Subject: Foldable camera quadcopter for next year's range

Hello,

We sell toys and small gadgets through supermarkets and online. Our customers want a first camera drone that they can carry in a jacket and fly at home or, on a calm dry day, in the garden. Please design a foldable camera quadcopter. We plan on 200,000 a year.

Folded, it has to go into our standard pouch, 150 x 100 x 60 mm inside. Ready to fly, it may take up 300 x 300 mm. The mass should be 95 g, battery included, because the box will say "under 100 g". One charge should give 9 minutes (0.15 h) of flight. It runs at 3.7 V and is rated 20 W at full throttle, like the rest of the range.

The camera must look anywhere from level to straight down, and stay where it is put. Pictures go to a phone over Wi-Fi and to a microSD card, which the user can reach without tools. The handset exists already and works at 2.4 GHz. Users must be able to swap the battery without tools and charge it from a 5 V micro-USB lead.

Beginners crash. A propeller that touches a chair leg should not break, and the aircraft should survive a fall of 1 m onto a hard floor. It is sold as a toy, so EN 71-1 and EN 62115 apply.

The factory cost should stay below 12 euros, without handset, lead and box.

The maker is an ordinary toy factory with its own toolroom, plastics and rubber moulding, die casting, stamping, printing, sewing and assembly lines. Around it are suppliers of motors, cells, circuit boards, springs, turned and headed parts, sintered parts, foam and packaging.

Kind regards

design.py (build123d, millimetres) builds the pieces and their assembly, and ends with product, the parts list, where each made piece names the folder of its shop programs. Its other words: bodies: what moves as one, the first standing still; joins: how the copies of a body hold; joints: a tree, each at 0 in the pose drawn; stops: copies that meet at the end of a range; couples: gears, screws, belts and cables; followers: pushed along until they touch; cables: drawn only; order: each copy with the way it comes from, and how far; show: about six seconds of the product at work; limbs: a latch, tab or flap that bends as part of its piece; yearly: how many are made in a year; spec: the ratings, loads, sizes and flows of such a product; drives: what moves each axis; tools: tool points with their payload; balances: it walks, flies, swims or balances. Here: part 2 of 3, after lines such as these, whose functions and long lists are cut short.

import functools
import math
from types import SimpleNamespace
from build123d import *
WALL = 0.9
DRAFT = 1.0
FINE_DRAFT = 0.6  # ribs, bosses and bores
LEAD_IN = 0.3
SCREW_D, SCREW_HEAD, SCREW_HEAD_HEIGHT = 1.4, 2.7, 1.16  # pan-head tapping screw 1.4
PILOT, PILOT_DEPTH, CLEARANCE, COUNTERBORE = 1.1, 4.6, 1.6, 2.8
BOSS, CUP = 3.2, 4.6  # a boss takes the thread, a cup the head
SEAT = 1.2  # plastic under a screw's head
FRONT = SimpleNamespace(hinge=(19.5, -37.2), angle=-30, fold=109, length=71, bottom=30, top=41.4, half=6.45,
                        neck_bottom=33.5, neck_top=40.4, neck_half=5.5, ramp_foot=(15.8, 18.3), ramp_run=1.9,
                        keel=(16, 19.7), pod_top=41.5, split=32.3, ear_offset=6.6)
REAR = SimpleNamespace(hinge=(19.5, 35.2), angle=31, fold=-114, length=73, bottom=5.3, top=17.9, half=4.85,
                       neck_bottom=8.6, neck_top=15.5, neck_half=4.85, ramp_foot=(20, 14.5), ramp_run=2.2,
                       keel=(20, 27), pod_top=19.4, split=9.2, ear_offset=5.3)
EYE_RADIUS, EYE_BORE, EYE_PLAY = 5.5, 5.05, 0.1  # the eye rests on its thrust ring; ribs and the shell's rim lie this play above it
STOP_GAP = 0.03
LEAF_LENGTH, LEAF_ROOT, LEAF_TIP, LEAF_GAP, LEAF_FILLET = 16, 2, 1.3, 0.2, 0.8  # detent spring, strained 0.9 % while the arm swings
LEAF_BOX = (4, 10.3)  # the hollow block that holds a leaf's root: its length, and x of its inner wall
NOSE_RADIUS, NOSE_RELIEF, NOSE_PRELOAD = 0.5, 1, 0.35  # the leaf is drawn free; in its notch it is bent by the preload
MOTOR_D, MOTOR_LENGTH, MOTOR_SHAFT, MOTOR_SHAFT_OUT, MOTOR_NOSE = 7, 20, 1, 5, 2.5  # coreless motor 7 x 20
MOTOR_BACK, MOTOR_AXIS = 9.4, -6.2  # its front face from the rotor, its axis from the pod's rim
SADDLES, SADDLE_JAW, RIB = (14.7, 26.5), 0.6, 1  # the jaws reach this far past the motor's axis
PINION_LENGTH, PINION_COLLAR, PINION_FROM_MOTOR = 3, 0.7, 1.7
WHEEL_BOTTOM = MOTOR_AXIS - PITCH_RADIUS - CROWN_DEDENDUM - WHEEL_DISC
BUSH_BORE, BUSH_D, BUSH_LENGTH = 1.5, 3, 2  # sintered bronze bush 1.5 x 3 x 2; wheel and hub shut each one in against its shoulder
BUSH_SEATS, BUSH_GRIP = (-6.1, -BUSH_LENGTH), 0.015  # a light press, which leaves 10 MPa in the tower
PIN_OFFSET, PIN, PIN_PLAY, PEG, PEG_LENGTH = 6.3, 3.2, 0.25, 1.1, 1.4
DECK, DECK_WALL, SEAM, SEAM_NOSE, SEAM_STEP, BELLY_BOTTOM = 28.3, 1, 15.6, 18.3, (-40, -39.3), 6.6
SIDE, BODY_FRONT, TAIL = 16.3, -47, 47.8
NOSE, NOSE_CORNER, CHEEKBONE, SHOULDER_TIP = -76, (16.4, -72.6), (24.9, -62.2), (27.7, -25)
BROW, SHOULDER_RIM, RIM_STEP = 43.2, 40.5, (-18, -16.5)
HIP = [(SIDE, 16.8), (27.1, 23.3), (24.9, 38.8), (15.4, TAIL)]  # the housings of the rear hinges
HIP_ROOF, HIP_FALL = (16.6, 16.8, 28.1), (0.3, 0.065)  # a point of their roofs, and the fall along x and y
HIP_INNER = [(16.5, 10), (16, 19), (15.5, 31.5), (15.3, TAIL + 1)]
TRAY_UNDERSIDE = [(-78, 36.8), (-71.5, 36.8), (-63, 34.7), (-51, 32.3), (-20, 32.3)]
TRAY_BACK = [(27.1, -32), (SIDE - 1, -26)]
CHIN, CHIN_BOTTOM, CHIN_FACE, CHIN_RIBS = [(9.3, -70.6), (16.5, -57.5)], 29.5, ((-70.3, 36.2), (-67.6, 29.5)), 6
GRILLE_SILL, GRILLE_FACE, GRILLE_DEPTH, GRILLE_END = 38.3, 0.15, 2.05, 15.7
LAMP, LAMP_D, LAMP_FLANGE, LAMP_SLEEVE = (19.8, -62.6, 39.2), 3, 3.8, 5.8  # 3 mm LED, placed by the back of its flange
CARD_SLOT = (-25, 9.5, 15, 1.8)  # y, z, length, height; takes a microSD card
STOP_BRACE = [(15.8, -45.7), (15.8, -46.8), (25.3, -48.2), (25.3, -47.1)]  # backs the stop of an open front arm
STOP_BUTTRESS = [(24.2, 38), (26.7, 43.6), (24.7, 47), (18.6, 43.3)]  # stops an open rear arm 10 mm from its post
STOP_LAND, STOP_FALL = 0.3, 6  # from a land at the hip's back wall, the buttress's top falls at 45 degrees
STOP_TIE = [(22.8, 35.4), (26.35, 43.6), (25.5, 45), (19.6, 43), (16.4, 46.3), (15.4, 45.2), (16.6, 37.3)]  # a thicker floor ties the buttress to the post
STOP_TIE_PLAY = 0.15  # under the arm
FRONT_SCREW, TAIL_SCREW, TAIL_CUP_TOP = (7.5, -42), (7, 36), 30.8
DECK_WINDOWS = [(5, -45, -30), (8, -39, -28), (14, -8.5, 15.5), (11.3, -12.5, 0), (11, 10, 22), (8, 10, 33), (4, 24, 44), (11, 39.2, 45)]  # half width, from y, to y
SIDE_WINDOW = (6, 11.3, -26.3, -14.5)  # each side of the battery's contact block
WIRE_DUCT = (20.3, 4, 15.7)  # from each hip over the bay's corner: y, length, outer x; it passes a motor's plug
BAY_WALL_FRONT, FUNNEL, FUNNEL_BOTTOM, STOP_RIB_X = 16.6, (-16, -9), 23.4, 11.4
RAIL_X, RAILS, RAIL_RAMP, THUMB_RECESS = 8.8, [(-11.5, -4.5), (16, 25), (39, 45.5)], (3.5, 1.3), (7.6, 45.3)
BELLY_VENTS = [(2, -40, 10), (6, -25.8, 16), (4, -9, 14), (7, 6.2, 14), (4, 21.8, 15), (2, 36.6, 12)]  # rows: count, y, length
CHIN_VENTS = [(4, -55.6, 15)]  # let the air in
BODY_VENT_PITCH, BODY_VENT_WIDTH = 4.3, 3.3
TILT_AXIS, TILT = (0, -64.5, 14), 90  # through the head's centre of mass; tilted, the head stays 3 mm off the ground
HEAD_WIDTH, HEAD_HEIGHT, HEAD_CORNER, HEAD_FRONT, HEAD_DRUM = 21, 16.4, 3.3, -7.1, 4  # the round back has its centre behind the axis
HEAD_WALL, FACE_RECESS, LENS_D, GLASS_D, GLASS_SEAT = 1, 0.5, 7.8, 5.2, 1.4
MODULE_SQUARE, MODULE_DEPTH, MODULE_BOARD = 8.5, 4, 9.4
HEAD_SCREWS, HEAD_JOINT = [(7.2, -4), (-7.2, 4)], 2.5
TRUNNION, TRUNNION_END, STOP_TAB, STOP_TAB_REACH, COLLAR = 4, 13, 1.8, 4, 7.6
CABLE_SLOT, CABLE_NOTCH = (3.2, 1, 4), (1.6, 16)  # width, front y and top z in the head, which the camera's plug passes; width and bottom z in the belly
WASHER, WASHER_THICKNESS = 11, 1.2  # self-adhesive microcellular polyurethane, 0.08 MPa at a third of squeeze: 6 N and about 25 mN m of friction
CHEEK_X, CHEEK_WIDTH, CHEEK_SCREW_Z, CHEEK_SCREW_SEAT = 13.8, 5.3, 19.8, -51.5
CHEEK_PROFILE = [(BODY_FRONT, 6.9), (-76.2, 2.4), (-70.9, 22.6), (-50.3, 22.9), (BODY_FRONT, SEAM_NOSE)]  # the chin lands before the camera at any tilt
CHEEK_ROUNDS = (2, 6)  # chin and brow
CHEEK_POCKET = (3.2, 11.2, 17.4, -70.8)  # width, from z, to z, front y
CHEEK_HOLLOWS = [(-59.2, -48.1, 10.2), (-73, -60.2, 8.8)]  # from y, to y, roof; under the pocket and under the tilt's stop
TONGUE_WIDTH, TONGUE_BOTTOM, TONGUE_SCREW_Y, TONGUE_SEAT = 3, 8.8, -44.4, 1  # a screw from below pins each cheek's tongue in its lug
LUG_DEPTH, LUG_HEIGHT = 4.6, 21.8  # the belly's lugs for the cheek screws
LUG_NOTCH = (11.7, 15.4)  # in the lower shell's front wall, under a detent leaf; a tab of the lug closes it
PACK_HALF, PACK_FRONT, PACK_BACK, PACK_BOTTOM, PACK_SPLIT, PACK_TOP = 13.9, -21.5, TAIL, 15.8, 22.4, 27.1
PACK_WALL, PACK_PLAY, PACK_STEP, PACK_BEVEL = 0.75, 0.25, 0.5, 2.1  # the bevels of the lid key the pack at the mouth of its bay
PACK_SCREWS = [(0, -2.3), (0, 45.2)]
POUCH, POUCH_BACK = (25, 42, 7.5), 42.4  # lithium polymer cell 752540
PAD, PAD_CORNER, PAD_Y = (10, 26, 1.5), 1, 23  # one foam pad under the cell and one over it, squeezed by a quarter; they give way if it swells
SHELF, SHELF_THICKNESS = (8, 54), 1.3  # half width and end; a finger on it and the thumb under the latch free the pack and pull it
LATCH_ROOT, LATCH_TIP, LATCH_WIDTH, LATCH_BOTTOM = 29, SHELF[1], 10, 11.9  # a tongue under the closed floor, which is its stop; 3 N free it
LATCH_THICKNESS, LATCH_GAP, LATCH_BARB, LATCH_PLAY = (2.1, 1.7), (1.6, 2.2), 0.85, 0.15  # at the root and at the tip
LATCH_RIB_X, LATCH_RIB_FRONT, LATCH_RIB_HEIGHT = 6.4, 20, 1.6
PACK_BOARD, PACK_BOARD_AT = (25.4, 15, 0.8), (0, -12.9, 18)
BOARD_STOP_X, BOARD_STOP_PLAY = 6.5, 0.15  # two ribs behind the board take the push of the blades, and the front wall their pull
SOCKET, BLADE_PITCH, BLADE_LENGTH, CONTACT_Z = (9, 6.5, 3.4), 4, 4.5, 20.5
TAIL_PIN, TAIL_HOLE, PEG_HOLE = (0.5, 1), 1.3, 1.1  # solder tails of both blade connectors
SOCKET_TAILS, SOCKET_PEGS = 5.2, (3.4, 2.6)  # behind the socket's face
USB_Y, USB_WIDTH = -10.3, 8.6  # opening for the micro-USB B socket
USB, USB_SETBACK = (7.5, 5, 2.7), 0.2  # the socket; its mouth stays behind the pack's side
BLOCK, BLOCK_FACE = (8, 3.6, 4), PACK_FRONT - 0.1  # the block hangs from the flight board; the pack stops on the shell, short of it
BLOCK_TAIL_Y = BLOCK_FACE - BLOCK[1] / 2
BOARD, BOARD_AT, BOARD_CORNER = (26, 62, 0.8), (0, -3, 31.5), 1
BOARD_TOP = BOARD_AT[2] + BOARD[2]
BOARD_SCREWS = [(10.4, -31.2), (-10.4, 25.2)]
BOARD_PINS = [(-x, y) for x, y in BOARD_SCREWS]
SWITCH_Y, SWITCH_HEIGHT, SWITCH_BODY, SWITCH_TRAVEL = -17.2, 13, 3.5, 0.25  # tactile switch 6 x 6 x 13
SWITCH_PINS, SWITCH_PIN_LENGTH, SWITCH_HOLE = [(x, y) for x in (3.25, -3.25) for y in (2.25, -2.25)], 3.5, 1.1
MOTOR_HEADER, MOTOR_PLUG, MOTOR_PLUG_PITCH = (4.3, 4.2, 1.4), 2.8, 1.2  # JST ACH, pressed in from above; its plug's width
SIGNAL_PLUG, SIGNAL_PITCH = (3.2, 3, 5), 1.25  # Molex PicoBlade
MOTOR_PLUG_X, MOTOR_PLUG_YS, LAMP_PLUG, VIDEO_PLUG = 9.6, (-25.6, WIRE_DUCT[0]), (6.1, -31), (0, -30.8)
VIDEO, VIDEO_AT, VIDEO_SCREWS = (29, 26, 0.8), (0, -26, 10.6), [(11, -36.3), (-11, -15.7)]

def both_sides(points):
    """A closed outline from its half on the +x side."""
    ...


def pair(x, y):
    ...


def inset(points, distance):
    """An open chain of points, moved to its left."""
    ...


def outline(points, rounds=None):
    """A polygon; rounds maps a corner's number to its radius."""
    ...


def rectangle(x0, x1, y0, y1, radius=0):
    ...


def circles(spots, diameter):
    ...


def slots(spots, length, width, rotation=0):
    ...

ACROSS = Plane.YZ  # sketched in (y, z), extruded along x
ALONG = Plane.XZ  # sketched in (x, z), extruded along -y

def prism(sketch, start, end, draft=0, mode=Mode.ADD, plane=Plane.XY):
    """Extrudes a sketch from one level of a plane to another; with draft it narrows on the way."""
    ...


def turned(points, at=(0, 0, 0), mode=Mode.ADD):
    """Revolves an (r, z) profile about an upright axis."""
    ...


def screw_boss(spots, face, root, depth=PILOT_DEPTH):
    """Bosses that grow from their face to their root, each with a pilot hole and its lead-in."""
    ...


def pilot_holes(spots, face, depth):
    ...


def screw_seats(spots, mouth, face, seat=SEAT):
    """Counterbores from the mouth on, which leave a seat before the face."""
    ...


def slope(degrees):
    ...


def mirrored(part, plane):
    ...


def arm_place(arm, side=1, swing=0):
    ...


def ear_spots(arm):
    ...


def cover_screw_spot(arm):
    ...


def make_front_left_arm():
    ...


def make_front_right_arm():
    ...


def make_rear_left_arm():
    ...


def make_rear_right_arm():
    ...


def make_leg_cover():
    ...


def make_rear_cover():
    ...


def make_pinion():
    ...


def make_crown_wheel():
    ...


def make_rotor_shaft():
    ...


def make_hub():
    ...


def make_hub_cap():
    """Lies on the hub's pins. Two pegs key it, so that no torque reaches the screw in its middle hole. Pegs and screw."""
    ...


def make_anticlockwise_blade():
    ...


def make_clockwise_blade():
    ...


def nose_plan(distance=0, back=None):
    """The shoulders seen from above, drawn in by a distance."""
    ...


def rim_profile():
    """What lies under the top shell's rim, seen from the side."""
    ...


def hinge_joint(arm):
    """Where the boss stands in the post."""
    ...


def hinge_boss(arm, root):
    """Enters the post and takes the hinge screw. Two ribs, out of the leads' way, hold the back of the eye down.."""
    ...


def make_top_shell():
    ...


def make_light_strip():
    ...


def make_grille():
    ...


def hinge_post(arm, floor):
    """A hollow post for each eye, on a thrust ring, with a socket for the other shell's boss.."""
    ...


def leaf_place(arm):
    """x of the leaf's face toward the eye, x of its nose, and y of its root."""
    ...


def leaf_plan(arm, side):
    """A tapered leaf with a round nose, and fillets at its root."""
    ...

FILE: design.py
def leaf_window(arm, side):
    """The opening under a leaf."""
    (face, nose, root), y = leaf_place(arm), arm.hinge[1]
    back, foot = face - LEAF_ROOT, LEAF_FILLET + 0.2
    corners = [(back - foot, root), (face + foot, root), (face + foot, root + 0.5), (face + 0.15, root + 1.5), (face + 0.15, y - 1.9), (nose + 0.04, y - 0.7), (nose + 0.04, y + 0.7), (face + 0.15, y + 1.9),
               (face - LEAF_TIP - 0.15, y + 1.9), (back - 0.15, root + 1.5), (back - foot, root + 0.5)]
    return outline([(side * x, v) for x, v in corners])


def detent_leaf(arm, side):
    (face, nose, _), y = leaf_place(arm), arm.hinge[1]
    low, high = arm.neck_bottom + LEAF_GAP, arm.neck_top - LEAF_GAP
    with BuildPart() as leaf:
        prism(leaf_plan(arm, side), low, high)
        draft(leaf.faces().sort_by(Axis.Z)[1:-1], Plane.XY.offset(low), FINE_DRAFT)
        # The nose clears the eye's gate below, and has a lead-in above
        for corners in ([(face + 0.1, low), (nose + 1, low), (nose + 1, low + NOSE_RELIEF), (face + 0.1, low + NOSE_RELIEF)], [(nose - 0.7, high), (nose + 0.7, high), (nose + 0.7, high - 2)]):
            prism(outline([(side * x, z) for x, z in corners]), -y - 2, -y + 2, mode=Mode.SUBTRACT, plane=ALONG)
    return leaf.part


def leaf_box(arm, side, floor):
    root, (length, inner), outer, top = leaf_place(arm)[2], LEAF_BOX, SIDE - 0.6, arm.neck_top - EYE_PLAY
    with BuildPart() as box:
        prism(rectangle(side * inner, side * outer, root - length, root), floor + WALL / 2, top, FINE_DRAFT)
        prism(rectangle(side * (inner + RIB), side * (outer - RIB), root - length + RIB, root - 1.2), top, floor, FINE_DRAFT, Mode.SUBTRACT)
    return box.part


def detent_leaves(arm, floor, root_floor):
    """A leaf beside each eye, whose nose clicks into the notches."""
    for side in (1, -1):
        prism(leaf_window(arm, side), floor, arm.neck_bottom + LEAF_GAP, mode=Mode.SUBTRACT)
        add([leaf_box(arm, side, root_floor), detent_leaf(arm, side)])


def neck_half(arm, z):
    return arm.neck_half - (z - arm.bottom) * slope(DRAFT) + STOP_GAP


def arm_slot(arm, side):
    """The room that a neck sweeps; its straight side is the stop of the open arm."""
    way = math.copysign(1, arm.fold)
    corners = [(0, (0, 0)), (0, (0, -way * neck_half(arm, arm.neck_bottom))), (0, (30, -way * neck_half(arm, arm.neck_bottom))), (arm.fold / 2, (35, 0)), (arm.fold, (30, 0))]
    points = [(arm_place(arm, 1, swing) * Pos(*p)).position for swing, p in corners]
    return outline([(side * p.X, p.Y) for p in points])


def wall_end(arm, x, z):
    """Where the side wall ends, so that it stops the folded arm."""
    heading, way = math.radians(arm.angle + arm.fold), math.copysign(1, arm.fold)
    return arm.hinge[1] + (way * neck_half(arm, z) + (x - arm.hinge[0]) * math.sin(heading)) / math.cos(heading)


def side_at(z):
    return SIDE + (z - SEAM) * slope(FINE_DRAFT)


def seam_profile(way):
    """All above (1) or below (-1) the seam between belly and lower shell."""
    return outline([(NOSE, SEAM_NOSE), (SEAM_STEP[0], SEAM_NOSE), (SEAM_STEP[1], SEAM), (TAIL + 20, SEAM), (TAIL + 20, SEAM + way * 40), (NOSE, SEAM + way * 40)])


def over_hip(points, side, drop=0):
    """All that lies over a hip's sloping roof, within an outline."""
    height = lambda x, y: HIP_ROOF[2] - drop - HIP_FALL[0] * (x - HIP_ROOF[0]) - HIP_FALL[1] * (y - HIP_ROOF[1])
    roof = Face(Wire.make_polygon([(side * x, y, height(x, y)) for x, y in points]))
    return extrude(roof, amount=20, dir=(0, 0, 1), mode=Mode.PRIVATE)


def over_tray(lift):
    return outline([*[(y, z + lift) for y, z in TRAY_UNDERSIDE], (TRAY_UNDERSIDE[-1][0], 50), (TRAY_UNDERSIDE[0][0], 50)])


def chin_body(wall=0):
    (top_y, top_z), (low_y, low_z) = CHIN_FACE
    face = [(top_y + 1.1 * wall - 0.1, 42), (top_y + 1.1 * wall, top_z)]
    if not wall:
        for k in range(CHIN_RIBS):
            y, z = top_y + (low_y - top_y) * k / CHIN_RIBS, top_z + (low_z - top_z) * (k + 0.6) / CHIN_RIBS
            face += [(y + 0.03, z), (y + (low_y - top_y) / CHIN_RIBS, top_z + (low_z - top_z) * (k + 1) / CHIN_RIBS)]
    else:
        face += [(low_y + 0.7 * wall, low_z + wall)]
    back = BODY_FRONT + 0.5 + 2 * wall
    with BuildPart() as chin:
        prism(outline(both_sides(inset([(0, CHIN[0][1]), *CHIN, (CHIN[1][0], back)], wall)[1:])), 39, CHIN_BOTTOM + wall, 2)
        prism(outline([*face, (back, CHIN_BOTTOM + wall), (back, 42)]), -20, 20, mode=Mode.INTERSECT, plane=ACROSS)
    return chin.part


@functools.cache
def upper_room():
    """The inside of the lower shell that opens upward."""
    inner = side_at(SHOULDER_RIM) - WALL
    with BuildPart() as room:
        prism(nose_plan(WALL, [(SHOULDER_TIP[0], SHOULDER_TIP[1])]), SHOULDER_RIM, 30, DRAFT)
        prism(over_tray(WALL), -40, 40, mode=Mode.INTERSECT, plane=ACROSS)
        add(chin_body(WALL))
        prism(rectangle(-inner, inner, BODY_FRONT + WALL, RIM_STEP[1] + 3), SHOULDER_RIM, DECK, FINE_DRAFT)
    return room.part


def body_vents(rows, floor):
    for count, y, length in rows:
        spots = [((k - (count - 1) / 2) * BODY_VENT_PITCH, y) for k in range(count)]
        prism(slots(spots, length, BODY_VENT_WIDTH, 90), floor, floor + WALL, mode=Mode.SUBTRACT)


def bay_corner(x):
    """Height of the bay's bevelled corner."""
    return PACK_TOP - PACK_BEVEL + PACK_HALF - x + PACK_PLAY


def bay_wall(side):
    """Guides the pack without a break from the tail on, and shuts the hip with its leads off from the bay.."""
    inner, roof = PACK_HALF + PACK_PLAY, DECK - WALL / 2
    knee, top = bay_corner(inner), inner - (roof - bay_corner(inner))
    section = [(inner + 0.06, SEAM), (inner + RIB, SEAM), (inner + RIB + 0.13, roof), (top, roof), (inner - 0.05, knee + 0.05)]
    with BuildPart() as wall:
        prism(outline([(side * x, z) for x, z in section]), -BAY_WALL_FRONT, 0.1 - TAIL, plane=ALONG)
        prism(rectangle(side * (inner + 0.3), side * (SIDE - 0.4), BAY_WALL_FRONT - 0.1, BAY_WALL_FRONT + RIB), roof, SEAM, FINE_DRAFT)
    return wall.part


def wire_duct(side):
    (y, length, outer), lift = WIRE_DUCT, WALL * math.sqrt(2)
    knee = PACK_HALF + PACK_PLAY + WALL + 0.25
    floor = bay_corner(knee) + lift
    section = [(knee - (DECK - floor), DECK), (knee, floor), (outer - 0.03, floor), (outer, DECK)]
    with BuildPart() as duct:
        prism(outline([(side * x, z) for x, z in section]), length / 2 - y, -length / 2 - y, plane=ALONG)
    return duct.part


def block_window():
    """The deck holds the contact block all round, but for the way of its blades."""
    half, blades = BLOCK[0] / 2 + 0.1, BLADE_PITCH / 2 + 0.7
    return outline(both_sides([(half, BLOCK_FACE - BLOCK[1] - 0.1), (half, PACK_FRONT), (blades, PACK_FRONT), (blades, PACK_FRONT + BLADE_LENGTH + 0.3)]))


@functools.cache
def make_lower_shell():
    grown, ceiling, bay = side_at(DECK) - SIDE, DECK - DECK_WALL, PACK_HALF + PACK_PLAY
    hull = [(0, BODY_FRONT), (SIDE, BODY_FRONT), *HIP, (0, TAIL)]
    floor = TRAY_UNDERSIDE[-1][1]
    with BuildPart() as shell:
        prism(outline(both_sides(inset(hull, -grown)[1:-1])), DECK, SEAM, FINE_DRAFT)
        top = side_at(SHOULDER_RIM)
        prism(rectangle(-top, top, BODY_FRONT - top + SIDE, RIM_STEP[1] + 1), SHOULDER_RIM, DECK, FINE_DRAFT)
        with BuildPart():  # tray under the shoulders
            prism(nose_plan(0, TRAY_BACK), SHOULDER_RIM, 30, DRAFT)
            prism(over_tray(0), -40, 40, mode=Mode.INTERSECT, plane=ACROSS)
        add(chin_body())
        prism(rim_profile(), -40, 40, mode=Mode.INTERSECT, plane=ACROSS)
        prism(seam_profile(-1), -40, 40, mode=Mode.SUBTRACT, plane=ACROSS)
        for side in (1, -1):
            add(over_hip([*HIP_INNER, (35, TAIL + 1), (35, HIP_INNER[0][1])], side), mode=Mode.SUBTRACT)
        add(upper_room(), mode=Mode.SUBTRACT)
        with BuildPart(mode=Mode.SUBTRACT):  # battery bay and hips, open below
            prism(outline(both_sides(inset(hull, DECK_WALL)[1:-1])), SEAM, ceiling, FINE_DRAFT)
            for side in (1, -1):
                add(over_hip([*inset(HIP_INNER, WALL), (35, TAIL + 1), (35, HIP_INNER[0][1])], side, WALL + 0.05), mode=Mode.SUBTRACT)
            prism(rectangle(-bay - 0.45, bay + 0.45, 0, TAIL + 2), SEAM, ceiling, FINE_DRAFT)
        # Openings for the grille and the front arms
        prism(rectangle(-30, 30, NOSE - 1, CHEEKBONE[1] - 0.4), GRILLE_SILL, 50, mode=Mode.SUBTRACT)
        end = wall_end(FRONT, side_at(FRONT.neck_bottom), FRONT.neck_bottom)
        for side in (1, -1):
            with BuildPart(mode=Mode.SUBTRACT):
                prism(rectangle(side * (GRILLE_END - 0.1), side * 30, NOSE - 1, CHEEKBONE[1] - 0.4), 33, 45)
                prism(nose_plan(GRILLE_DEPTH + 0.1), 33, 45, mode=Mode.SUBTRACT)
            prism(arm_slot(FRONT, side), floor + WALL, 45, mode=Mode.SUBTRACT)
            prism(rectangle(side * 15, side * 25, FRONT.hinge[1], end + 0.08), SHOULDER_RIM, floor + WALL, FINE_DRAFT, Mode.SUBTRACT)
            prism(rectangle(side * (LUG_NOTCH[0] - 0.12), side * LUG_NOTCH[1], BODY_FRONT - 1, BODY_FRONT + WALL + 0.4), SEAM_NOSE - 0.5, CHIN_BOTTOM, FINE_DRAFT, Mode.SUBTRACT)
            prism(rectangle(side * (SIDE - 2.15), side * (SIDE - 1.05), RIM_STEP[1] + 3, HIP_INNER[0][1]), DECK, DECK + 1.5, 3)  # lip that locates the top shell
            prism(rectangle(side * 5.5, side * 6.6, NOSE + GRILLE_DEPTH + 0.65, CHIN[0][1] + 0.7), TRAY_UNDERSIDE[0][1] + 0.3, GRILLE_SILL + 1.5, DRAFT)  # backs the grille
        # Inside
        for half, start, stop in DECK_WINDOWS:
            prism(rectangle(-half, half, start, stop, 2), ceiling, DECK, mode=Mode.SUBTRACT)
        prism(block_window(), ceiling, DECK, mode=Mode.SUBTRACT)
        body_vents(CHIN_VENTS, CHIN_BOTTOM)
        prism(circles([(0, SWITCH_Y + 2)], 2), DECK, BOARD_AT[2], DRAFT)  # backs the power switch
        for side in (1, -1):
            prism(rectangle(side * SIDE_WINDOW[0], side * SIDE_WINDOW[1], *SIDE_WINDOW[2:], 2), ceiling, DECK, mode=Mode.SUBTRACT)
            add(bay_wall(side))
            add(wire_duct(side), mode=Mode.SUBTRACT)
            # A funnel centres the pack's nose before the blades meet, and ends in its stop
            funnel = [(SIDE - 0.4, FUNNEL[1]), (SIDE - WALL + 0.1, FUNNEL[1]), (bay - 0.1, FUNNEL[0]), (bay - 0.1, PACK_FRONT), (STOP_RIB_X, PACK_FRONT), (STOP_RIB_X, PACK_FRONT - 1.2), (SIDE - 0.4, PACK_FRONT - 1.2)]
            prism(outline([(side * x, y) for x, y in funnel]), DECK - 0.1, FUNNEL_BOTTOM, FINE_DRAFT)
            prism(outline([(side * x, y) for x, y in STOP_BRACE]), floor + WALL / 2, FRONT.neck_top - 0.1, FINE_DRAFT)
        hinge_post(FRONT, floor)
        detent_leaves(FRONT, ceiling, CHIN_BOTTOM)
        with BuildPart():
            hinge_boss(REAR, DECK)
            for side in (1, -1):
                add(over_hip([(10, 25), (30, 25), (30, 45), (10, 45)], side, WALL / 2), mode=Mode.SUBTRACT)
        screw_boss(BOARD_SCREWS, BOARD_AT[2], DECK - WALL / 2, BOARD_AT[2] - ceiling)
        for spot in BOARD_PINS:
            turned([(0, DECK - WALL / 2), (1.25, DECK - WALL / 2), (1.2, BOARD_AT[2]), (0.7, BOARD_AT[2]), (0.7, BOARD_TOP), (0.45, BOARD_TOP + 0.5), (0, BOARD_TOP + 0.5)], (*spot, 0))
        screw_boss(pair(*FRONT_SCREW), SEAM_NOSE, DECK - WALL / 2)
        prism(circles(pair(*TAIL_SCREW), CUP + 0.2), DECK, TAIL_CUP_TOP, DRAFT)
        screw_seats(pair(*TAIL_SCREW), ceiling, TAIL_CUP_TOP)
    return shell.part


def belly_plan(distance=0):
    thumb, back = THUMB_RECESS
    hull = [(0, BODY_FRONT), (SIDE, BODY_FRONT), (SIDE, 23), (25.3, 27.5), *HIP[2:], (thumb + 1.5, TAIL), (thumb, back), (0, back)]
    return outline(both_sides(inset(hull, distance)[1:-1]))


def belly_room():
    with BuildPart() as room:
        prism(belly_plan(WALL - 10 * slope(DRAFT)), SEAM + 10, BELLY_BOTTOM + WALL, DRAFT)
    return room.part


def over_buttress(side):
    """All that lies over the sloping top of a rear arm's stop."""
    near, far = ([(side * x, y, SEAM - fall) for x, y in inset(HIP[2:], -STOP_LAND - fall)] for fall in (0, STOP_FALL))
    return extrude(Face(Wire.make_polygon([*near, *reversed(far)])), amount=20, dir=(0, 0, 1), mode=Mode.PRIVATE)


def lug_window(side):
    half = TONGUE_WIDTH / 2 + 0.12
    return rectangle(side * (CHEEK_X - half), side * (CHEEK_X + half), TONGUE_BOTTOM - 0.05, CHEEK_POCKET[2] - 0.4)


def card_slot():
    y, z, length, height = CARD_SLOT
    return rectangle(y - length / 2, y + length / 2, z - height / 2, z + height / 2, 0.3)

@functools.cache
def make_belly():
    floor = BELLY_BOTTOM + WALL
    with BuildPart() as belly:
        prism(belly_plan(-5 * slope(DRAFT)), SEAM + 5, BELLY_BOTTOM, DRAFT)
        chamfer(belly.edges().group_by(Axis.Z)[0], 0.4)
        add(belly_room(), mode=Mode.SUBTRACT)
        end = wall_end(REAR, SIDE, SEAM)
        for side in (1, -1):  # a tunnel for the cheek's tongue under each lug
            prism(rectangle(side * (CHEEK_X - 2.55), side * (SIDE - 0.3), BODY_FRONT + 0.3, BODY_FRONT + LUG_DEPTH + 0.1), floor - 0.2, SEAM_NOSE, FINE_DRAFT)
        prism(seam_profile(1), -40, 40, mode=Mode.SUBTRACT, plane=ACROSS)
        for side in (1, -1):
            prism(outline([(side * x, y) for x, y in STOP_BUTTRESS]), SEAM, BELLY_BOTTOM, DRAFT)
            add(over_buttress(side), mode=Mode.SUBTRACT)
            prism(arm_slot(REAR, side), floor, SEAM + 1, -FINE_DRAFT, Mode.SUBTRACT)
            prism(outline([(side * x, y) for x, y in STOP_TIE]), floor - 0.2, REAR.neck_bottom - STOP_TIE_PLAY, DRAFT)
            prism(rectangle(side * 14.8, side * 28, end - 0.08, REAR.hinge[1]), SEAM, floor, FINE_DRAFT, Mode.SUBTRACT)
            prism(rectangle(side * (CHEEK_X - 1.44), side * (CHEEK_X + 1.44), BODY_FRONT, BODY_FRONT + LUG_DEPTH - 0.1), SEAM_NOSE, LUG_HEIGHT, FINE_DRAFT)
            prism(rectangle(side * (LUG_NOTCH[0] + 0.05), side * (LUG_NOTCH[1] - 0.1), BODY_FRONT, BODY_FRONT + WALL + 0.2), SEAM_NOSE, CHIN_BOTTOM - 0.15, FINE_DRAFT)
            prism(lug_window(side), -BODY_FRONT + 0.5, -BODY_FRONT - LUG_DEPTH - 0.2, FINE_DRAFT, Mode.SUBTRACT, ALONG)
            prism(circles([(side * CHEEK_X, CHEEK_SCREW_Z)], PILOT), -BODY_FRONT + 0.5, -BODY_FRONT - LUG_DEPTH, mode=Mode.SUBTRACT, plane=ALONG)
            # Rails for the battery, each with a ramp toward the tail
            for start, stop in RAILS:
                top, (run, drop) = PACK_BOTTOM - 0.1, RAIL_RAMP
                with BuildPart():
                    prism(rectangle(side * (RAIL_X - RIB / 2), side * (RAIL_X + RIB / 2), start, stop), floor - 0.2, top, FINE_DRAFT)
                    prism(outline([(stop - run, top), (stop, top - drop), (stop, top)]), -20, 20, mode=Mode.SUBTRACT, plane=ACROSS)
        prism(card_slot(), SIDE - 2, SIDE + 1, mode=Mode.SUBTRACT, plane=ACROSS)
        # Inside and underside
        hinge_post(REAR, BELLY_BOTTOM)
        detent_leaves(REAR, BELLY_BOTTOM, BELLY_BOTTOM)
        half = LATCH_RIB_X + WALL / 2 + 0.4  # the latch passes over the wall of the thumb recess, and its barb drops behind it
        prism(rectangle(-half, half, THUMB_RECESS[1] - 2, TAIL), SEAM, LATCH_BOTTOM - LATCH_PLAY, DRAFT, Mode.SUBTRACT)
        prism(rectangle(-CABLE_NOTCH[0] / 2, CABLE_NOTCH[0] / 2, BODY_FRONT - 1, BODY_FRONT + 2), SEAM_NOSE, CABLE_NOTCH[1], DRAFT, Mode.SUBTRACT)
        screw_seats(pair(CHEEK_X, TONGUE_SCREW_Y), BELLY_BOTTOM, TONGUE_BOTTOM, TONGUE_SEAT)
        prism(circles(pair(*FRONT_SCREW), CUP + 0.4), floor - 0.2, SEAM_NOSE, FINE_DRAFT)
        screw_seats(pair(*FRONT_SCREW), BELLY_BOTTOM, SEAM_NOSE)
        prism(circles(pair(*TAIL_SCREW), COUNTERBORE + 0.4), BELLY_BOTTOM, floor, mode=Mode.SUBTRACT)  # lets the driver through
        screw_boss(VIDEO_SCREWS, VIDEO_AT[2], floor - 0.2, VIDEO_AT[2] - BELLY_BOTTOM)
        prism(circles([(-x, y) for x, y in VIDEO_SCREWS], 1.8), floor - 0.2, VIDEO_AT[2], DRAFT)
        body_vents(BELLY_VENTS, BELLY_BOTTOM)
    return belly.part


# ---- Camera

def cheek_pocket():
    width, low, high, front = CHEEK_POCKET
    with BuildPart() as pocket:
        prism(rectangle(CHEEK_X - width / 2, CHEEK_X + width / 2, low, high), -BODY_FRONT, -front, FINE_DRAFT, plane=ALONG)
    return pocket.part


def cheek_hollow():
    half = CHEEK_POCKET[0] / 2 - 0.15
    with BuildPart() as hollow:
        for start, stop, roof in CHEEK_HOLLOWS:
            prism(rectangle(CHEEK_X - half, CHEEK_X + half, start, stop), CHEEK_PROFILE[1][1], roof, DRAFT)
    return hollow.part


def trunnion_hole():
    """The bearing, with a quarter sector whose ends stop the tilt."""
    tab, reach = STOP_TAB / 2 + STOP_GAP, STOP_TAB_REACH + 0.2
    with BuildSketch() as hole:
        with Locations(TILT_AXIS[1:]):
            Circle(reach)
            add(outline([(-tab, tab), (-tab, -reach - 1), (reach + 1, -reach - 1), (reach + 1, tab)]), mode=Mode.INTERSECT)
            Circle(TRUNNION / 2 + 0.12)
    return hole.sketch


@functools.cache
def make_left_cheek():
    screw = [(CHEEK_X, CHEEK_SCREW_Z)]
    with BuildPart() as cheek:
        prism(rectangle(CHEEK_X - CHEEK_WIDTH / 2, CHEEK_X + CHEEK_WIDTH / 2, 0, 30), -BODY_FRONT, -NOSE, FINE_DRAFT, plane=ALONG)
        prism(outline(CHEEK_PROFILE, dict(zip((1, 2), CHEEK_ROUNDS))), 0, 20, mode=Mode.INTERSECT, plane=ACROSS)
        outer = cheek.faces().sort_by(Axis.X)[-1]
        fillet([edge for edge in outer.edges() if edge.center().Y < CHEEK_PROFILE[3][0] - 1], 0.6)
        prism(circles(screw, BOSS + 0.3), -CHEEK_SCREW_SEAT, -BODY_FRONT, FINE_DRAFT, plane=ALONG)
        add([cheek_pocket(), cheek_hollow()], mode=Mode.SUBTRACT)
        # The tongue and its screw take the pull of an upward knock
        prism(rectangle(CHEEK_X - TONGUE_WIDTH / 2, CHEEK_X + TONGUE_WIDTH / 2, TONGUE_BOTTOM, CHEEK_POCKET[1]), -BODY_FRONT, -BODY_FRONT - LUG_DEPTH, FINE_DRAFT, plane=ALONG)
        pilot_holes([(CHEEK_X, TONGUE_SCREW_Y)], TONGUE_BOTTOM, CHEEK_POCKET[1] - TONGUE_BOTTOM)
        prism(circles(screw, COUNTERBORE + 0.5), -CHEEK_PROFILE[1][0], -CHEEK_SCREW_SEAT, FINE_DRAFT, Mode.SUBTRACT, ALONG)
        prism(circles(screw, CLEARANCE), -CHEEK_SCREW_SEAT + 1, -BODY_FRONT, mode=Mode.SUBTRACT, plane=ALONG)
        prism(trunnion_hole(), 0, CHEEK_X, mode=Mode.SUBTRACT, plane=ACROSS)
    return cheek.part


def make_right_cheek():
    return mirrored(make_left_cheek(), Plane.YZ)


CHEEK_FACE = CHEEK_X - CHEEK_WIDTH / 2 + (BODY_FRONT - TILT_AXIS[1]) * slope(FINE_DRAFT)
HEAD_BACK = HEAD_DRUM + HEAD_HEIGHT / 2
FACE_FRONT = -HEAD_FRONT - FACE_RECESS
FACE_BACK = FACE_FRONT - HEAD_WALL


def square(size):
    return rectangle(-size / 2, size / 2, -size / 2, size / 2)


def head_section(distance=0):
    return rectangle(-HEAD_WIDTH / 2 + distance, HEAD_WIDTH / 2 - distance, -HEAD_HEIGHT / 2 + distance, HEAD_HEIGHT / 2 - distance, HEAD_CORNER - distance)


def head_drum(radius):
    with BuildSketch() as drum:
        with Locations((HEAD_DRUM, 0)):
            Circle(radius)
        add(rectangle(HEAD_FRONT - 1, HEAD_DRUM, -radius, radius))
    return drum.sketch


def head_room():
    with BuildPart() as room:
        prism(head_section(HEAD_WALL + 0.2), -HEAD_FRONT, -HEAD_BACK, FINE_DRAFT, plane=ALONG)
        prism(head_drum(HEAD_HEIGHT / 2 - HEAD_WALL + 0.1), -20, 20, mode=Mode.INTERSECT, plane=ACROSS)
    return room.part


def cable_slot():
    """The cable runs straight to the tilt axis, and the head turns about it."""
    width, front, top = CABLE_SLOT
    with BuildPart() as slot:
        prism(rectangle(-width / 2, width / 2, -HEAD_HEIGHT, top, 1), -HEAD_BACK - 1, -front, FINE_DRAFT, plane=ALONG)
    return slot.part


def make_camera_housing():
    """Built about the tilt axis."""
    side = HEAD_WIDTH / 2 - HEAD_WALL / 2
    with BuildPart() as housing:
        prism(head_section(), 0, -HEAD_FRONT, DRAFT, plane=ALONG)
        prism(head_section(), 0, -HEAD_BACK - 1, FINE_DRAFT, plane=ALONG)
        prism(head_drum(HEAD_HEIGHT / 2 + 0.15), -20, 20, mode=Mode.INTERSECT, plane=ACROSS)
        fillet(housing.edges().group_by(Axis.Y)[0], 0.6)
        with BuildPart(mode=Mode.SUBTRACT):
            add(head_room())
            prism(circles(HEAD_SCREWS, CUP + 0.2), -HEAD_BACK, -HEAD_JOINT, FINE_DRAFT, Mode.SUBTRACT, ALONG)
        # Trunnions, thrust collar, stop tabs and the slot for the cable
        for way in (1, -1):
            prism(circles([(0, 0)], TRUNNION), way * side, way * TRUNNION_END, plane=ACROSS)
        chamfer([housing.edges().sort_by(Axis.X)[k] for k in (0, -1)], LEAD_IN)
        prism(circles([(0, 0)], COLLAR), side, CHEEK_FACE - 0.06, plane=ACROSS)
        for way in (1, -1):
            prism(rectangle(-STOP_TAB / 2, STOP_TAB / 2, -STOP_TAB_REACH, 0), way * side, way * (TRUNNION_END - 0.6), plane=ACROSS)
        add(cable_slot(), mode=Mode.SUBTRACT)
        prism(circles(HEAD_SCREWS, COUNTERBORE + 0.25), -HEAD_BACK - 1, -HEAD_JOINT - SEAT, FINE_DRAFT, Mode.SUBTRACT, ALONG)
        prism(circles(HEAD_SCREWS, CLEARANCE), -HEAD_JOINT - 2 * SEAT, -HEAD_JOINT, mode=Mode.SUBTRACT, plane=ALONG)
    return housing.part


def make_camera_face():
    with BuildPart() as face:
        prism(head_section(HEAD_WALL + 0.33), FACE_BACK, FACE_FRONT, DRAFT, plane=ALONG)
        # Pocket for the module and two bosses
        prism(square(MODULE_SQUARE + 2.2), FACE_BACK, FACE_BACK - 2.5, DRAFT, plane=ALONG)
        prism(square(MODULE_SQUARE + 0.1), FACE_BACK - 2.5, FACE_BACK, mode=Mode.SUBTRACT, plane=ALONG)
        prism(circles(HEAD_SCREWS, BOSS + 0.1), FACE_BACK, -HEAD_JOINT, FINE_DRAFT, plane=ALONG)
        prism(circles(HEAD_SCREWS, PILOT), -HEAD_JOINT, -HEAD_JOINT + PILOT_DEPTH, mode=Mode.SUBTRACT, plane=ALONG)
        prism(circles([(0, 0)], LENS_D + 0.15), FACE_BACK, FACE_FRONT, mode=Mode.SUBTRACT, plane=ALONG)
    return face.part


def washer_hole():
    """Corners and their radii; the hole passes a trunnion with its stop tab."""
    bore, tab = TRUNNION / 2 + 0.1, STOP_TAB / 2 + 0.1
    half = [(-bore, bore, TRUNNION / 2), (bore / 2, bore, 1), (STOP_TAB_REACH + 0.2, tab, 0.3)]
    return [*half, *[(x, -y, radius) for x, y, radius in reversed(half)]]


def make_friction_washer():
    corners = washer_hole()
    with BuildPart() as washer:
        prism(circles([(0, 0)], WASHER), 0, WASHER_THICKNESS)
        prism(outline([corner[:2] for corner in corners], {k: corner[2] for k, corner in enumerate(corners)}), 0, WASHER_THICKNESS, mode=Mode.SUBTRACT)
    return washer.part


def make_camera_module():
    with BuildPart() as module:
        prism(square(MODULE_SQUARE), FACE_BACK - MODULE_DEPTH, FACE_BACK, plane=ALONG)
        prism(square(MODULE_BOARD), FACE_BACK - MODULE_DEPTH - 0.8, FACE_BACK - MODULE_DEPTH, plane=ALONG)
        prism(circles([(0, 0)], LENS_D), FACE_BACK, FACE_FRONT + 0.1, plane=ALONG)
        prism(circles([(0, 0)], LENS_D - 0.8), FACE_FRONT + 0.1, FACE_FRONT - 0.6, 50, Mode.SUBTRACT, ALONG)
        prism(circles([(0, 0)], GLASS_D + 0.05), FACE_FRONT, FACE_FRONT - GLASS_SEAT, mode=Mode.SUBTRACT, plane=ALONG)
    return module.part


def make_camera_lens():
    with BuildPart() as lens:
        with BuildSketch(Plane.XY):
            with BuildLine():
                crown, rim = (0, -FACE_FRONT - 0.05), (GLASS_D / 2, 0.6 - FACE_FRONT)
                Polyline(crown, (0, GLASS_SEAT - FACE_FRONT), (GLASS_D / 2, GLASS_SEAT - FACE_FRONT), rim)
                RadiusArc(rim, crown, 5.6)
            make_face()
        revolve(axis=Axis.Y)
    return lens.part


# ---- Battery pack

PACK_FLOOR = PACK_BOTTOM + PACK_WALL
POUCH_BOTTOM = (PACK_BOTTOM + PACK_TOP - POUCH[2]) / 2
PACK_BOARD_TOP = PACK_BOARD_AT[2] + PACK_BOARD[2]
PACK_POSTS = [(side * (PACK_BOARD[0] / 2 - 1.6), PACK_BOARD_AT[1] - PACK_BOARD[1] / 2 + 1.6) for side in (1, -1)] + [(1.6 - PACK_BOARD[0] / 2, PACK_BOARD_AT[1] + PACK_BOARD[1] / 2 - 1.6)]
LATCH_CATCH = THUMB_RECESS[1] - WALL - LATCH_PLAY


def pack_plan(distance=0):
    return rectangle(-PACK_HALF + distance, PACK_HALF - distance, PACK_FRONT + distance, PACK_BACK - distance, 1.4 - distance / 2)


def pack_ports():
    """Notches for the contact socket in front and the charging socket at the side."""
    with BuildPart() as ports:
        prism(rectangle(-SOCKET[0] / 2 - 0.15, SOCKET[0] / 2 + 0.15, PACK_FRONT - 1, PACK_FRONT + 1.5), PACK_SPLIT + 1, PACK_BOARD_TOP - 0.1, FINE_DRAFT)
        prism(rectangle(PACK_HALF - 1.5, PACK_HALF + 1, USB_Y - USB_WIDTH / 2, USB_Y + USB_WIDTH / 2), PACK_SPLIT + 1, PACK_BOARD_TOP - 0.6, FINE_DRAFT)
    return ports.part


def latch_gap():
    """Between the latch and the floor, seen from the side; it opens toward the tail."""
    root, tip = (LATCH_BOTTOM + thickness for thickness in LATCH_THICKNESS)
    return outline([(LATCH_ROOT, root), (LATCH_TIP, tip), (LATCH_TIP, tip + LATCH_GAP[1]), (LATCH_ROOT, root + LATCH_GAP[0])], {0: 0.6, 3: 0.6})


def make_battery_tray():
    half, barb, (shelf, end), shelf_top = LATCH_WIDTH / 2, LATCH_BOTTOM - LATCH_BARB, SHELF, PACK_BOTTOM + SHELF_THICKNESS
    with BuildPart() as tray:
        prism(pack_plan(), PACK_SPLIT, PACK_BOTTOM, FINE_DRAFT)
        chamfer(tray.edges().group_by(Axis.Z)[0], 0.4)
        # Shelf for a finger, with a lip to pull on
        prism(outline(both_sides([(shelf, PACK_BACK - PACK_WALL), (shelf, end)]), {1: 2, 2: 2}), PACK_BOTTOM, shelf_top)
        prism(rectangle(-shelf, shelf, PACK_BACK - PACK_WALL / 2, PACK_BACK + 0.15), shelf_top, PACK_SPLIT, FINE_DRAFT)
        prism(slots([(0, end - 0.8)], 2 * shelf - 3, 1.4), shelf_top, shelf_top + 1, 12)
        prism(pack_plan(PACK_WALL), PACK_SPLIT, PACK_FLOOR, FINE_DRAFT, Mode.SUBTRACT)
        prism(pack_plan(PACK_WALL / 2), PACK_SPLIT, PACK_SPLIT - PACK_STEP, mode=Mode.SUBTRACT)
        add(pack_ports(), mode=Mode.SUBTRACT)
        # Latch: a tongue with a barb and a ribbed thumb pad, on a root that two ribs tie to the floor
        with BuildPart():
            prism(rectangle(-half, half, LATCH_ROOT - 1, LATCH_TIP), PACK_BOTTOM, LATCH_BOTTOM, FINE_DRAFT)
            prism(latch_gap(), -half - 1, half + 1, mode=Mode.SUBTRACT, plane=ACROSS)
        prism(rectangle(-LATCH_RIB_X, LATCH_RIB_X, LATCH_ROOT - 2, LATCH_ROOT), PACK_BOTTOM, LATCH_BOTTOM, FINE_DRAFT)
        prism(outline([(LATCH_CATCH - 2.8, LATCH_BOTTOM), (LATCH_CATCH - 0.6, barb), (LATCH_CATCH, barb), (LATCH_CATCH, LATCH_BOTTOM)]), 0.1 - half, half - 0.1, plane=ACROSS)
        prism(slots([(0, LATCH_TIP - 0.8 - 2 * k) for k in range(3)], LATCH_WIDTH - 1, 1.2), LATCH_BOTTOM, LATCH_BOTTOM - 0.6, 20)
        low = PACK_BOTTOM - LATCH_RIB_HEIGHT
        rib = [(LATCH_RIB_FRONT, PACK_BOTTOM), (LATCH_ROOT - 2, LATCH_BOTTOM + 0.2), (LATCH_ROOT, LATCH_BOTTOM + 0.2), (LATCH_ROOT + 6, low), (PACK_BACK, low), (end - 1, PACK_BOTTOM)]
        for side in (1, -1):
            with BuildPart():
                prism(rectangle(side * (LATCH_RIB_X - WALL / 2), side * (LATCH_RIB_X + WALL / 2), LATCH_RIB_FRONT, end), PACK_BOTTOM, LATCH_BOTTOM, FINE_DRAFT)
                prism(outline(rib), -20, 20, mode=Mode.INTERSECT, plane=ACROSS)
        # Seats for the board, a flat stop at each end of the cell, and the lid's bosses
        prism(circles([*PACK_POSTS, (-PACK_POSTS[2][0], PACK_POSTS[2][1])], 1.8), PACK_FLOOR, PACK_BOARD_AT[2], DRAFT)
        for y in (POUCH_BACK - POUCH[1] - 0.3 - RIB, POUCH_BACK + 0.3):
            prism(rectangle(-8, 8, y, y + RIB), PACK_FLOOR, PACK_SPLIT - 2.2, FINE_DRAFT)
        edge = PACK_BOARD_AT[1] + PACK_BOARD[1] / 2 + BOARD_STOP_PLAY
        for x in (BOARD_STOP_X, -BOARD_STOP_X):
            with BuildPart():
                prism(rectangle(x - RIB / 2, x + RIB / 2, edge, POUCH_BACK - POUCH[1] - 0.3 - RIB / 2), PACK_FLOOR, PACK_BOARD_TOP + 2 * LEAD_IN, FINE_DRAFT)
                prism(outline([(edge, PACK_BOARD_TOP), (edge + 2 * LEAD_IN, PACK_BOARD_TOP + 2 * LEAD_IN), (edge, PACK_BOARD_TOP + 2 * LEAD_IN)]), -20, 20, mode=Mode.SUBTRACT, plane=ACROSS)
        prism(rectangle(-1, 1, PACK_SCREWS[1][1] + 1, PACK_BACK - PACK_WALL / 2), PACK_FLOOR, PACK_SPLIT - PACK_STEP, FINE_DRAFT)
        screw_boss(PACK_SCREWS, PACK_SPLIT, PACK_FLOOR)
    return tray.part


def lid_section(wall=0):
    """The bevels along the lid, seen from the tail."""
    top = PACK_HALF - PACK_BEVEL - wall * math.sqrt(2)
    return outline(both_sides([(top + 10, PACK_TOP - 10), (top - 1, PACK_TOP + 1)]))


def make_battery_lid():
    roof = PACK_TOP - PACK_WALL
    with BuildPart() as lid:
        prism(pack_plan(), PACK_SPLIT, PACK_TOP, FINE_DRAFT)
        chamfer(lid.edges().group_by(Axis.Z)[-1], 0.4)
        prism(lid_section(), -60, 60, mode=Mode.INTERSECT, plane=ALONG)
        with BuildPart(mode=Mode.SUBTRACT):
            prism(pack_plan(PACK_WALL), PACK_SPLIT, roof, FINE_DRAFT)
            prism(lid_section(PACK_WALL), -60, 60, mode=Mode.INTERSECT, plane=ALONG)
        prism(circles(PACK_POSTS, 1.8), roof + PACK_WALL / 3, PACK_BOARD_TOP, FINE_DRAFT)
        with BuildPart():  # a lip locates the lid in the tray
            prism(pack_plan(PACK_WALL / 2 + 0.05), PACK_SPLIT, PACK_SPLIT - PACK_STEP + 0.1, 10)
            prism(pack_plan(PACK_WALL), PACK_SPLIT, PACK_SPLIT - PACK_STEP, mode=Mode.SUBTRACT)
            add(pack_ports(), mode=Mode.SUBTRACT)
        prism(circles(PACK_SCREWS, CUP + 0.1), roof, PACK_SPLIT, FINE_DRAFT)
        screw_seats(PACK_SCREWS, PACK_TOP, PACK_SPLIT)
    return lid.part


def make_cell_pad():
    width, length, thickness = PAD
    with BuildPart() as pad:
        prism(rectangle(-width / 2, width / 2, -length / 2, length / 2, PAD_CORNER), 0, thickness)
    return pad.part


def make_cell():
    width, length, thickness = POUCH
    with BuildPart() as cell:
        prism(rectangle(-width / 2, width / 2, 0, thickness, 3), 0, length - 4, plane=ALONG)
        chamfer(cell.faces().sort_by(Axis.Y)[-1].edges(), 0.5)
        prism(rectangle(1 - width / 2, width / 2 - 1, 1, thickness - 1.5, 1), length - 4, length, plane=ALONG)  # protection board under tape
    return cell.part


def socket_holes():
    """Where the socket's tails and pegs go through the battery board."""
    face = PACK_FRONT - PACK_BOARD_AT[1]
    return pair(BLADE_PITCH / 2, face + SOCKET_TAILS), pair(SOCKET_PEGS[0], face + SOCKET_PEGS[1])


def make_battery_board():
    width, length, thickness = PACK_BOARD
    with BuildPart() as board:
        prism(rectangle(-width / 2, width / 2, -length / 2, length / 2, BOARD_CORNER), 0, thickness)
        for spots, hole in zip(socket_holes(), (TAIL_HOLE, PEG_HOLE)):
            prism(circles(spots, hole), 0, thickness, mode=Mode.SUBTRACT)
    return board.part


def solder_tails(y):
    with BuildSketch() as tails:
        with Locations(*pair(BLADE_PITCH / 2, y)):
            Rectangle(*TAIL_PIN)
    return tails.sketch


def contact_blades(play=0):
    """The plus blade is wider than the minus blade, which keys the pair."""
    with BuildSketch() as blades:
        for x, height in ((BLADE_PITCH / 2, 2.2), (-BLADE_PITCH / 2, 1.6)):
            with Locations((x, 0)):
                Rectangle(0.5 + play, height + play)
    return blades.sketch


def make_battery_socket():
    width, length, height = SOCKET
    with BuildPart() as socket:
        prism(rectangle(-width / 2, width / 2, 0, length), -height / 2, height / 2)
        prism(contact_blades(0.06), 0, 1 - length, mode=Mode.SUBTRACT, plane=ALONG)
        prism(solder_tails(SOCKET_TAILS), -height / 2, -height / 2 - 1.6)
        prism(circles(pair(*SOCKET_PEGS), PEG_HOLE - 0.1), -height / 2, -height / 2 - 1)
    return socket.part


def make_charging_socket():
    """Stands on the battery board; its mouth points to +x."""
    width, length, height = USB
    shell = lambda wall: outline(both_sides([(width / 2 - 1.1 - 0.4 * wall, wall), (width / 2 - wall, 1.1 + 0.4 * wall), (width / 2 - wall, height - wall)]))
    with BuildPart() as socket:
        prism(shell(0), -length, 0, plane=ACROSS)
        prism(shell(0.3), 0.6 - length, 1, mode=Mode.SUBTRACT, plane=ACROSS)
        prism(rectangle(0.3 - length, -0.8, -1.85, 1.85), 1.4, 2)  # tongue with the contacts
    return socket.part


def make_contact_block():
    width, length, height = BLOCK
    top = BOARD_AT[2] - CONTACT_Z
    with BuildPart() as block:
        prism(rectangle(-width / 2, width / 2, -length, 0), -height / 2, top)
        chamfer(block.edges().group_by(Axis.Z)[0], 0.4)
        prism(solder_tails(-length / 2), top, top + 2)
        prism(contact_blades(), 0, -BLADE_LENGTH, plane=ALONG)
        chamfer(block.faces().group_by(Axis.Y)[-1].edges(), 0.15)
    return block.part


# ---- Boards and bought parts

def on_board(spots):
    return [(x - BOARD_AT[0], y - BOARD_AT[1]) for x, y in spots]


def make_flight_board():
    width, length, thickness = BOARD
    with BuildPart() as board:
        prism(rectangle(-width / 2, width / 2, -length / 2, length / 2, BOARD_CORNER), 0, thickness)
        prism(circles(on_board(BOARD_SCREWS + BOARD_PINS), CLEARANCE), 0, thickness, mode=Mode.SUBTRACT)
        prism(circles(on_board([(x, SWITCH_Y + y) for x, y in SWITCH_PINS]), SWITCH_HOLE), 0, thickness, mode=Mode.SUBTRACT)
        prism(circles(on_board(pair(BLADE_PITCH / 2, BLOCK_TAIL_Y)), TAIL_HOLE), 0, thickness, mode=Mode.SUBTRACT)
    return board.part


def make_video_module():
    width, length, thickness = VIDEO
    slot_y = CARD_SLOT[0] - VIDEO_AT[1]
    with BuildPart() as module:
        prism(rectangle(-width / 2, width / 2, -length / 2, length / 2, 1), 0, thickness)
        prism(circles([(x, y - VIDEO_AT[1]) for x, y in VIDEO_SCREWS], CLEARANCE), 0, thickness, mode=Mode.SUBTRACT)
        prism(rectangle(-7, 8, -4, 10), thickness, thickness + 1.8)  # screen over the radio and the video chip
        prism(rectangle(-3, 3, -12.5, -9.5), thickness, thickness + 3)  # plug of the supply and data lead
        prism(rectangle(6, 12, -7.8, -5), thickness, thickness + 3)  # plug of the camera's cable
        prism(rectangle(0.5, width / 2, slot_y - 7, slot_y + 7), -1.8, 0)
        prism(rectangle(2, width / 2, slot_y - 5.7, slot_y + 5.7), -1.55, -0.55, mode=Mode.SUBTRACT)  # microSD, 11 x 1
    return module.part


def plug(width, length, height):
    """A board socket with its plug in it; the rib on one side is its key."""
    with BuildPart() as connector:
        prism(rectangle(-width / 2, width / 2, -length / 2, length / 2), 0, 0.8 * height)
        prism(rectangle(0.6 - width / 2, width / 2 - 0.6, 0.2 - length / 2, length / 2 - 0.2), 0.8 * height, height)
        prism(rectangle(0, width / 2, -0.5, 0.5), 0.8 * height, height)
    return connector.part


def make_motor_plug():
    """A flat header with its plug in it; the leads leave toward +x."""
    length, width, height = MOTOR_HEADER
    with BuildPart() as connector:
        prism(rectangle(-length / 2, length / 2, -width / 2, width / 2), 0, height - 0.1)
        prism(rectangle(1 - length / 2, length / 2, -MOTOR_PLUG / 2, MOTOR_PLUG / 2), height - 0.1, height)
    return connector.part


def make_lamp_plug():
    return plug(SIGNAL_PLUG[0], SIGNAL_PLUG[1] + SIGNAL_PITCH, SIGNAL_PLUG[2])


def make_video_plug():
    return plug(SIGNAL_PLUG[0], SIGNAL_PLUG[1] + 3 * SIGNAL_PITCH, SIGNAL_PLUG[2])


def make_switch():
    with BuildPart() as body:
        prism(rectangle(-3, 3, -3, 3), 0, SWITCH_BODY)
        for x, y in SWITCH_PINS:
            prism(rectangle(x - 0.15, x + 0.15, y - 0.35, y + 0.35), -SWITCH_PIN_LENGTH, 1.3)
            prism(rectangle(0, x, y - 0.35, y + 0.35), 1, 1.3)
        prism(circles([(0, 0)], 3.6), SWITCH_BODY - 0.8 - SWITCH_TRAVEL, SWITCH_BODY, mode=Mode.SUBTRACT)
    return body.part


def make_switch_button():
    with BuildPart() as button:
        prism(circles([(0, 0)], 3.5), SWITCH_BODY - 0.8, SWITCH_HEIGHT)
        chamfer(button.edges().group_by(Axis.Z)[-1], 0.15)
    return button.part


def make_lamp():
    with BuildPart() as lamp:
        prism(circles([(0, 0)], LAMP_FLANGE), 0, 1)
        prism(circles([(0, 0)], LAMP_D), 1, 5.16)
        fillet(lamp.edges().group_by(Axis.Z)[-1], LAMP_D / 2 - 0.05)
        for x in (-1.25, 1.25):
            prism(rectangle(x - 0.25, x + 0.25, -0.25, 0.25), -4, 0)
    return lamp.part


def make_motor():
    with BuildPart() as can:
        prism(circles([(0, 0)], MOTOR_D), -MOTOR_LENGTH, 0)
        fillet(can.edges().group_by(Axis.Z)[-1], 0.4)
        prism(circles([(0, 0)], MOTOR_NOSE), 0, 0.5)
        prism(circles([(0, 0)], MOTOR_D - 1), -MOTOR_LENGTH, 0.4 - MOTOR_LENGTH, mode=Mode.SUBTRACT)
        prism(circles([(0, 0)], MOTOR_SHAFT + 0.06), 2 - MOTOR_LENGTH, 0.5, mode=Mode.SUBTRACT)
    return can.part


def make_motor_shaft():
    with BuildPart() as shaft:
        prism(circles([(0, 0)], MOTOR_SHAFT), 3 - MOTOR_LENGTH, MOTOR_SHAFT_OUT)
        chamfer(shaft.edges().group_by(Axis.Z)[-1], 0.1)
    return shaft.part


def make_bush():
    with BuildPart() as bush:
        prism(circles([(0, 0)], BUSH_D), 0, BUSH_LENGTH)
        Hole(BUSH_BORE / 2)
        chamfer(bush.edges().filter_by(GeomType.CIRCLE), 0.1)
    return bush.part


def make_screw(length):
    with BuildPart() as screw:
        turned([(0, -length), (0.15, -length), (SCREW_D / 2, 0.8 * SCREW_D - length), (SCREW_D / 2, 0), (SCREW_HEAD / 2, 0), (SCREW_HEAD / 2, 0.67), (0.95, SCREW_HEAD_HEIGHT), (0, SCREW_HEAD_HEIGHT)])
        for x, y in ((0.75, 0.18), (0.18, 0.75)):
            prism(rectangle(-x, x, -y, y), SCREW_HEAD_HEIGHT, 0.45, 5, Mode.SUBTRACT)
    return screw.part


# ---- Where the pieces go

def unit(name, arm, side, spin, heading, swings=(0, 0)):
    """One corner. spin is 1 for a rotor that turns anticlockwise, seen from above; heading is that of its hub, swings are those of its blades."""
    place = arm_place(arm, side)
    pod = place * Pos(arm.length, 0, arm.pod_top)
    rotor = Pos(pod.position) * Rot(0, 0, heading)
    return SimpleNamespace(name=name, arm=arm, side=side, spin=spin, heading=heading, place=place, pod=pod, rotor=rotor, body=f"{name} arm", copy=f"{name.capitalize()} arm-1",
                           motor=pod * Pos(-MOTOR_BACK, 0, MOTOR_AXIS) * Rot(0, 90, 0), swings=swings,
                           blades=[rotor * Rot(0, 0, turn) * Pos(PIN_OFFSET, 0) * Rot(0, 0, swing) for turn, swing in zip((0, 180), swings)])


UNITS = [unit("front left", FRONT, 1, -1, 59), unit("front right", FRONT, -1, 1, 120), unit("rear left", REAR, 1, 1, 122), unit("rear right", REAR, -1, -1, 60, (-7, 0))]
UPWARD, REARWARD, FORWARD = Rot(180, 0, 0), Rot(90, 0, 0), Rot(-90, 0, 0)  # the way a screw's tip points
HEAD = Pos(*TILT_AXIS)
HINGE_SCREWS = [(*spot, hinge_joint(arm) - SEAT) for arm in (FRONT, REAR) for spot in pair(*arm.hinge)]
SHELL_SCREWS = [*[(*spot, SEAM_NOSE - SEAT) for spot in pair(*FRONT_SCREW)], *[(*spot, TAIL_CUP_TOP - SEAT) for spot in pair(*TAIL_SCREW)]]
MOTOR_PLUGS = [(u.side * MOTOR_PLUG_X, MOTOR_PLUG_YS[u.arm is REAR], BOARD_TOP) for u in UNITS]


def cover_screws(u):
    return [*[(*spot, u.arm.split - SEAT) for spot in ear_spots(u.arm)], (*cover_screw_spot(u.arm)[0], u.arm.bottom + SCREW_HEAD_HEIGHT)]


if __name__ == "__main__":
    leg_cover, rear_cover, motor, motor_shaft, pinion = make_leg_cover(), make_rear_cover(), make_motor(), make_motor_shaft(), make_pinion()
    crown_wheel, rotor_shaft, bush, hub, hub_cap = make_crown_wheel(), make_rotor_shaft(), make_bush(), make_hub(), make_hub_cap()
    clockwise_blade, anticlockwise_blade, lamp, motor_plug, lamp_plug = make_clockwise_blade(), make_anticlockwise_blade(), make_lamp(), make_motor_plug(), make_lamp_plug()
    short_screw, screw, hinge_screw, long_screw, cell_pad = make_screw(4), make_screw(5), make_screw(6), make_screw(8), make_cell_pad()
    assembly = Compound(children=[
        Location() * make_belly(),  # Belly-1
        Location() * make_lower_shell(),  # Lower shell-1
        Location() * make_top_shell(),  # Top shell-1
        Location() * make_light_strip(),  # Light strip-1
        Location() * make_grille(),  # Grille-1
        *[Pos(side * LAMP[0], *LAMP[1:]) * REARWARD * lamp for side in (1, -1)],  # Lamp
        UNITS[0].place * make_front_left_arm(),  # Front left arm-1
        UNITS[1].place * make_front_right_arm(),  # Front right arm-1
        UNITS[2].place * make_rear_left_arm(),  # Rear left arm-1
        UNITS[3].place * make_rear_right_arm(),  # Rear right arm-1
        *[u.place * leg_cover for u in UNITS[:2]],  # Leg cover

        *[u.place * rear_cover for u in UNITS[2:]],  # Rear cover
        *[u.motor * motor for u in UNITS],  # Motor
        *[u.motor * motor_shaft for u in UNITS],  # Motor shaft
        *[u.motor * Pos(0, 0, PINION_FROM_MOTOR) * pinion for u in UNITS],  # Pinion
        *[u.pod * Pos(0, 0, WHEEL_BOTTOM) * crown_wheel for u in UNITS],  # Crown wheel
        *[u.pod * Pos(0, 0, WHEEL_BOTTOM) * rotor_shaft for u in UNITS],  # Rotor shaft
        *[u.pod * Pos(0, 0, z) * bush for u in UNITS for z in BUSH_SEATS],  # Bush
        *[u.rotor * hub for u in UNITS],  # Hub
        *[u.rotor * hub_cap for u in UNITS],  # Hub cap
        *[place * clockwise_blade for u in UNITS if u.spin < 0 for place in u.blades],  # Clockwise blade
        *[place * anticlockwise_blade for u in UNITS if u.spin > 0 for place in u.blades],  # Anticlockwise blade
        Location() * make_left_cheek(),  # Left cheek-1
        Location() * make_right_cheek(),  # Right cheek-1
        HEAD * make_camera_housing(),  # Camera housing-1
        HEAD * make_camera_face(),  # Camera face-1
        HEAD * make_camera_module(),  # Camera module-1
        HEAD * make_camera_lens(),  # Camera lens-1
        HEAD * Pos(-(HEAD_WIDTH / 2 + CHEEK_FACE + WASHER_THICKNESS) / 2, 0, 0) * Rot(0, 90, 0) * make_friction_washer(),  # Friction washer-1
        Pos(*VIDEO_AT) * make_video_module(),  # Video module-1
        Pos(*BOARD_AT) * make_flight_board(),  # Flight board-1
        Pos(0, SWITCH_Y, BOARD_TOP) * make_switch(),  # Power switch-1
        Pos(0, SWITCH_Y, BOARD_TOP) * make_switch_button(),  # Switch button-1
        *[Pos(*spot) * Rot(0, 0, 180 * (spot[0] < 0)) * motor_plug for spot in MOTOR_PLUGS],  # Motor plug
        *[Pos(*spot, BOARD_TOP) * lamp_plug for spot in pair(*LAMP_PLUG)],  # Lamp plug
        Pos(*VIDEO_PLUG, BOARD_TOP) * Rot(0, 0, 90) * make_video_plug(),  # Video plug-1
        Pos(0, BLOCK_FACE, CONTACT_Z) * make_contact_block(),  # Contact block-1
        Location() * make_battery_tray(),  # Battery tray-1
        Location() * make_battery_lid(),  # Battery lid-1
        *[Pos(0, PAD_Y, z) * cell_pad for z in (POUCH_BOTTOM - PAD[2], POUCH_BOTTOM + POUCH[2])],  # Cell pad
        Pos(0, POUCH_BACK, POUCH_BOTTOM) * make_cell(),  # Cell-1
        Pos(*PACK_BOARD_AT) * make_battery_board(),  # Battery board-1
        Pos(0, PACK_FRONT, CONTACT_Z) * make_battery_socket(),  # Battery socket-1
        Pos(PACK_HALF - USB_SETBACK, USB_Y, PACK_BOARD_TOP) * make_charging_socket(),  # Charging socket-1
        *[u.place * Pos(*spot) * UPWARD * screw for u in UNITS for spot in cover_screws(u)],  # Cover screw
